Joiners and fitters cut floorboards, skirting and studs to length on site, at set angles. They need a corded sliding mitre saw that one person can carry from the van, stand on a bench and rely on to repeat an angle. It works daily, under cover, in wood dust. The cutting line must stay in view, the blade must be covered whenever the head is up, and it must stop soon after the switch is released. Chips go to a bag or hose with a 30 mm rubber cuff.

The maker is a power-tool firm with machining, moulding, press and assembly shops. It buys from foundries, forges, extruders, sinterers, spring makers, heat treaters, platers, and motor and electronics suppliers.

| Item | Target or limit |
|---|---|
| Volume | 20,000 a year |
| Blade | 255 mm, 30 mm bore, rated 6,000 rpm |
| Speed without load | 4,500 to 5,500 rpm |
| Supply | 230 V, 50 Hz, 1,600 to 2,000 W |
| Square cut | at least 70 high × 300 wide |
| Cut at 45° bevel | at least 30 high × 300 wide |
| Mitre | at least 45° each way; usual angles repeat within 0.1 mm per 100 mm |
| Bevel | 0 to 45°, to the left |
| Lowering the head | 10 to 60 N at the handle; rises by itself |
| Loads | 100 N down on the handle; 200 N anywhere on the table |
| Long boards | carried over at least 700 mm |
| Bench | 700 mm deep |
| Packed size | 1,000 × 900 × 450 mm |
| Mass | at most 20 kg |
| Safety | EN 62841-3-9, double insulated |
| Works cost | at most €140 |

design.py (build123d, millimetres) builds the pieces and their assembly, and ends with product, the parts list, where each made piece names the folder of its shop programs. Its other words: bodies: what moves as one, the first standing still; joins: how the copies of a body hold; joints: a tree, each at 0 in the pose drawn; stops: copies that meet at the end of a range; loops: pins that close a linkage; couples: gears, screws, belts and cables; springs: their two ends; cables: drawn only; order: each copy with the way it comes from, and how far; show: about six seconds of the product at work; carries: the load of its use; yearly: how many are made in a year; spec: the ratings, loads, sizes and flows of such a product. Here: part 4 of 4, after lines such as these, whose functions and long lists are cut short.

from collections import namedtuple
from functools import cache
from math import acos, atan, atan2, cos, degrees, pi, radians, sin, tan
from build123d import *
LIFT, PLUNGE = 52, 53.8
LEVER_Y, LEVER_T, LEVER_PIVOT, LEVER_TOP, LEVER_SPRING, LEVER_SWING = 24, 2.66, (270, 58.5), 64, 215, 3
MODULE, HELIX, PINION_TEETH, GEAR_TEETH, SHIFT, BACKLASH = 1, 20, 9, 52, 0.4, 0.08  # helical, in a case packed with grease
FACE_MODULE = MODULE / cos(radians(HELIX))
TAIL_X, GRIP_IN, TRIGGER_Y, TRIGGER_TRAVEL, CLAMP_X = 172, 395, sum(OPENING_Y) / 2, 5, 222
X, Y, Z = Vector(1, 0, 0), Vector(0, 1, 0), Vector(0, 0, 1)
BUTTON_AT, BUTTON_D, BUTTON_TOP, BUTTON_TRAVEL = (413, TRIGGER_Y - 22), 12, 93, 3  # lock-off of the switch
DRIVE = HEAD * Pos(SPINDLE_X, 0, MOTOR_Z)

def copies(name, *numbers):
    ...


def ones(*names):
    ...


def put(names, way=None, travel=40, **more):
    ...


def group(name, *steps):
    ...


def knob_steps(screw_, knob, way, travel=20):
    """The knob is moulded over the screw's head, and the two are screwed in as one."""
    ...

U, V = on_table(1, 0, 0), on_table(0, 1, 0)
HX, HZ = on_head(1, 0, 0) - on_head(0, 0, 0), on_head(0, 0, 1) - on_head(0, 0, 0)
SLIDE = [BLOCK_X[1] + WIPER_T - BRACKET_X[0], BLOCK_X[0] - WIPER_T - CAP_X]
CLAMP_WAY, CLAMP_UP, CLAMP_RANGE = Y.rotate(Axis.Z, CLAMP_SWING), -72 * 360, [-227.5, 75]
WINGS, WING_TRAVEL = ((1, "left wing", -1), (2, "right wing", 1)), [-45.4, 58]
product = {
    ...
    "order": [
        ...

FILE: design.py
        *[step for k, name, s in WINGS for step in (
            group(name, put(f"{name.capitalize()}-1"), put(f"Wing nut-{k}", -s * Y), put(f"Length stop-{k}", Z), put(f"Wing loop-{k}", s * Y, 160),
                  put(f"Coil spring-{k + 2}", -X, 50), put(f"Wing screw-{k}", -X, 60)),
            put(f"@{name}", s * Y, 80), put(f"Loop screw-{k}", -X))],
        group("bevel arm", put("Bevel arm-1"), put(copies("Linear bearing", 1, 2), -U, 50), put(copies("Linear bearing", 3, 4), U, 50), put("Wiper-1", U), put("Wiper-2", -U),
              put(copies("Wiper screw", 1, 2), U), put(copies("Wiper screw", 3, 4), -U), put("Pointer-2", U), put("Small screw-2", U)),
        put("@bevel arm", -U, 120), put("Wave washer-2", -U, 60), put("Pivot bolt-2", -U, 90), put("Bevel washer-1", -U, 110),
        put("Bevel nut-1", -U, 110), put("Bevel lever-1", -U, 60), put("Lever screw-1", -U),
        put("Bevel stop nut-1", -V), put("Bevel stop-1", -V), put("Bevel stop nut-2", V), put("Bevel stop-2", V),

        group("carriage", put("Hinge bracket-1"), put(copies("Rail", 1, 2), -U, 60), put("Rail pin-1", -V), put("Rail pin-2", V),
              group("lock-down", put("Transport pin-1"), put("Pin ring-1", -V)), put("@lock-down", V, 50), put("Keeper pin-1", Z), put("Cord guide-1", V), put("Small screw-4", V)),
        put("@carriage", U, 260), put("Rail cap-1", -U), put(copies("Rail screw", 1, 2), -Z), put("Cord clip-1", Z), put("Small screw-3", Z),
        *knob_steps("Thumb screw-4", "Thumb knob-4", V),
        group("head",
              put("Head-1"), put("Coil spring-2", HX), put("Lock pin-1", HX, 50), put("Pin clip-1", -V, 80), put("Needle bearing-1", -V, 100),
              group("spindle", put("Bearing cover-1"), put(ones("Bearing outer ring", "Bearing inner ring"), V), put("Seat circlip-1", V), put("Spindle-1", -V, 70), put("Key-1", HX), put("Gear-1", V, 50), put("Circlip-1", V)),
              put("@spindle", -V, 100), put(copies("Pan screw", 1, 2, 3, 4), -V, 60),
              put(ones("Motor frame", "Motor field", "Motor armature"), V, 60, lead=-pi * FACE_MODULE * PINION_TEETH / tan(radians(HELIX)), at=DRIVE.position),
              put("Motor housing-1", V, 130), put(copies("Motor screw", 1, 2, 3, 4), V, 150), put("Brush cap-1", -HX), put("Brush cap-2", HX),
              put("Lower handle-1", HZ, 70), put(copies("Pan screw", 7, 8, 9, 10), HZ, 70),
              group("switch", put(ones("Switch", "Switch plunger", "Switch button")), put("Trigger-1", -HX)), put("@switch", HZ, 60),
              put("Cord sleeve-1", HZ, 60), put("Cord clamp-1", HZ), put(copies("Cord clamp screw", 1, 2), HZ, 60),
              group("upper handle", put("Upper handle-1"), put("Carry handle-1", HZ), put(copies("Handle screw", 6, 7), -HZ, 60)), put("@upper handle", HZ, 60),
              put(copies("Handle screw", 1, 2, 3, 4, 5), HZ, 70), put("Depth nut-1", HZ), put("Depth screw-1", HZ, 60), put("Bumper-1", -HZ), put("Bumper screw-1", V, 50),
              put("Dust port-1", HZ), put(copies("Small screw", 5, 6), HZ),
              put("Inner flange-1", -V, 50), put("Blade-1", path=[-V * 8, -HZ * 200]), put("Outer flange-1", -V), put("Blade bolt-1", -V),
              group("guard", put("Guard plate-1"), put("Guard bush-1", -V), put("Lower guard-1", -V, 70), put("Guard spring-1", -V), put("Hub cap-1", -V),
                    put("Guard screw-1", -V), put("Guard nut-1", V), put("Roller-1", -V), put("Shoulder screw-2", -V)),
              put("@guard", -HZ, 230), put(copies("Pan screw", 5, 6), -V),
              group("spring", put("Head spring-1"), put("Spring sleeve-1", -V, 90)), put("@spring", -HX, 90), put("Hinge bush-1", -V), put("Hinge bush-2", V)),
        put("@head", Z, 120), put("Hinge shaft-1", -V, 150), put("Set screw-3", Z, 20), put("Link-1", Z, 120), put("Shoulder screw-1", -V), put("Shoulder screw-3", V, 20),
        group("clamp", put("Clamp arm-1"), put("Clamp post-1", Z, 80), *knob_steps("Clamp screw-1", "Clamp knob-1", Z, 130),
              put("Pad washer-1", -Z), put("Clamp pad-1", -Z), put("Pad clip-1", -Z), *knob_steps("Thumb screw-3", "Thumb knob-3", CLAMP_WAY)),
        put("@clamp", Z, 100),
        *knob_steps("Thumb screw-1", "Thumb knob-1", -X), *knob_steps("Thumb screw-2", "Thumb knob-2", -X),
        put("Plug-1", Z),
    ],

    "show": [
        {"move": {"slide lock": -360, "lock-off": BUTTON_TRAVEL}, "seconds": 0.3},
        {"move": {"slide": SLIDE[1], "trigger": TRIGGER_TRAVEL}, "seconds": 0.9},
        {"move": {"plunge": PLUNGE, "motor": 3960}, "seconds": 1.3},
        {"move": {"slide": SLIDE[0], "motor": 7920}, "seconds": 1.4, "steady": True},
        {"move": {"plunge": 0, "trigger": 0}, "seconds": 0.9},
        {"move": {"mitre lock": -360, "detent": LEVER_SWING, "bevel lock": -60, "left wing lock": -180, "lock-off": 0, "slide": 0}, "seconds": 0.5},
        {"move": {"mitre": 45, "bevel": 30, "left wing": 50}, "seconds": 1.2},
    ],
    "carries": [{"on": ["Turntable-1"], "newtons": 200}],
    "spec": {"volts": 230, "watts": 1800, "loads": [{"joint": "plunge", "newtons": 100}, {"joint": "spindle", "newton_metres": 3.5}]},
}
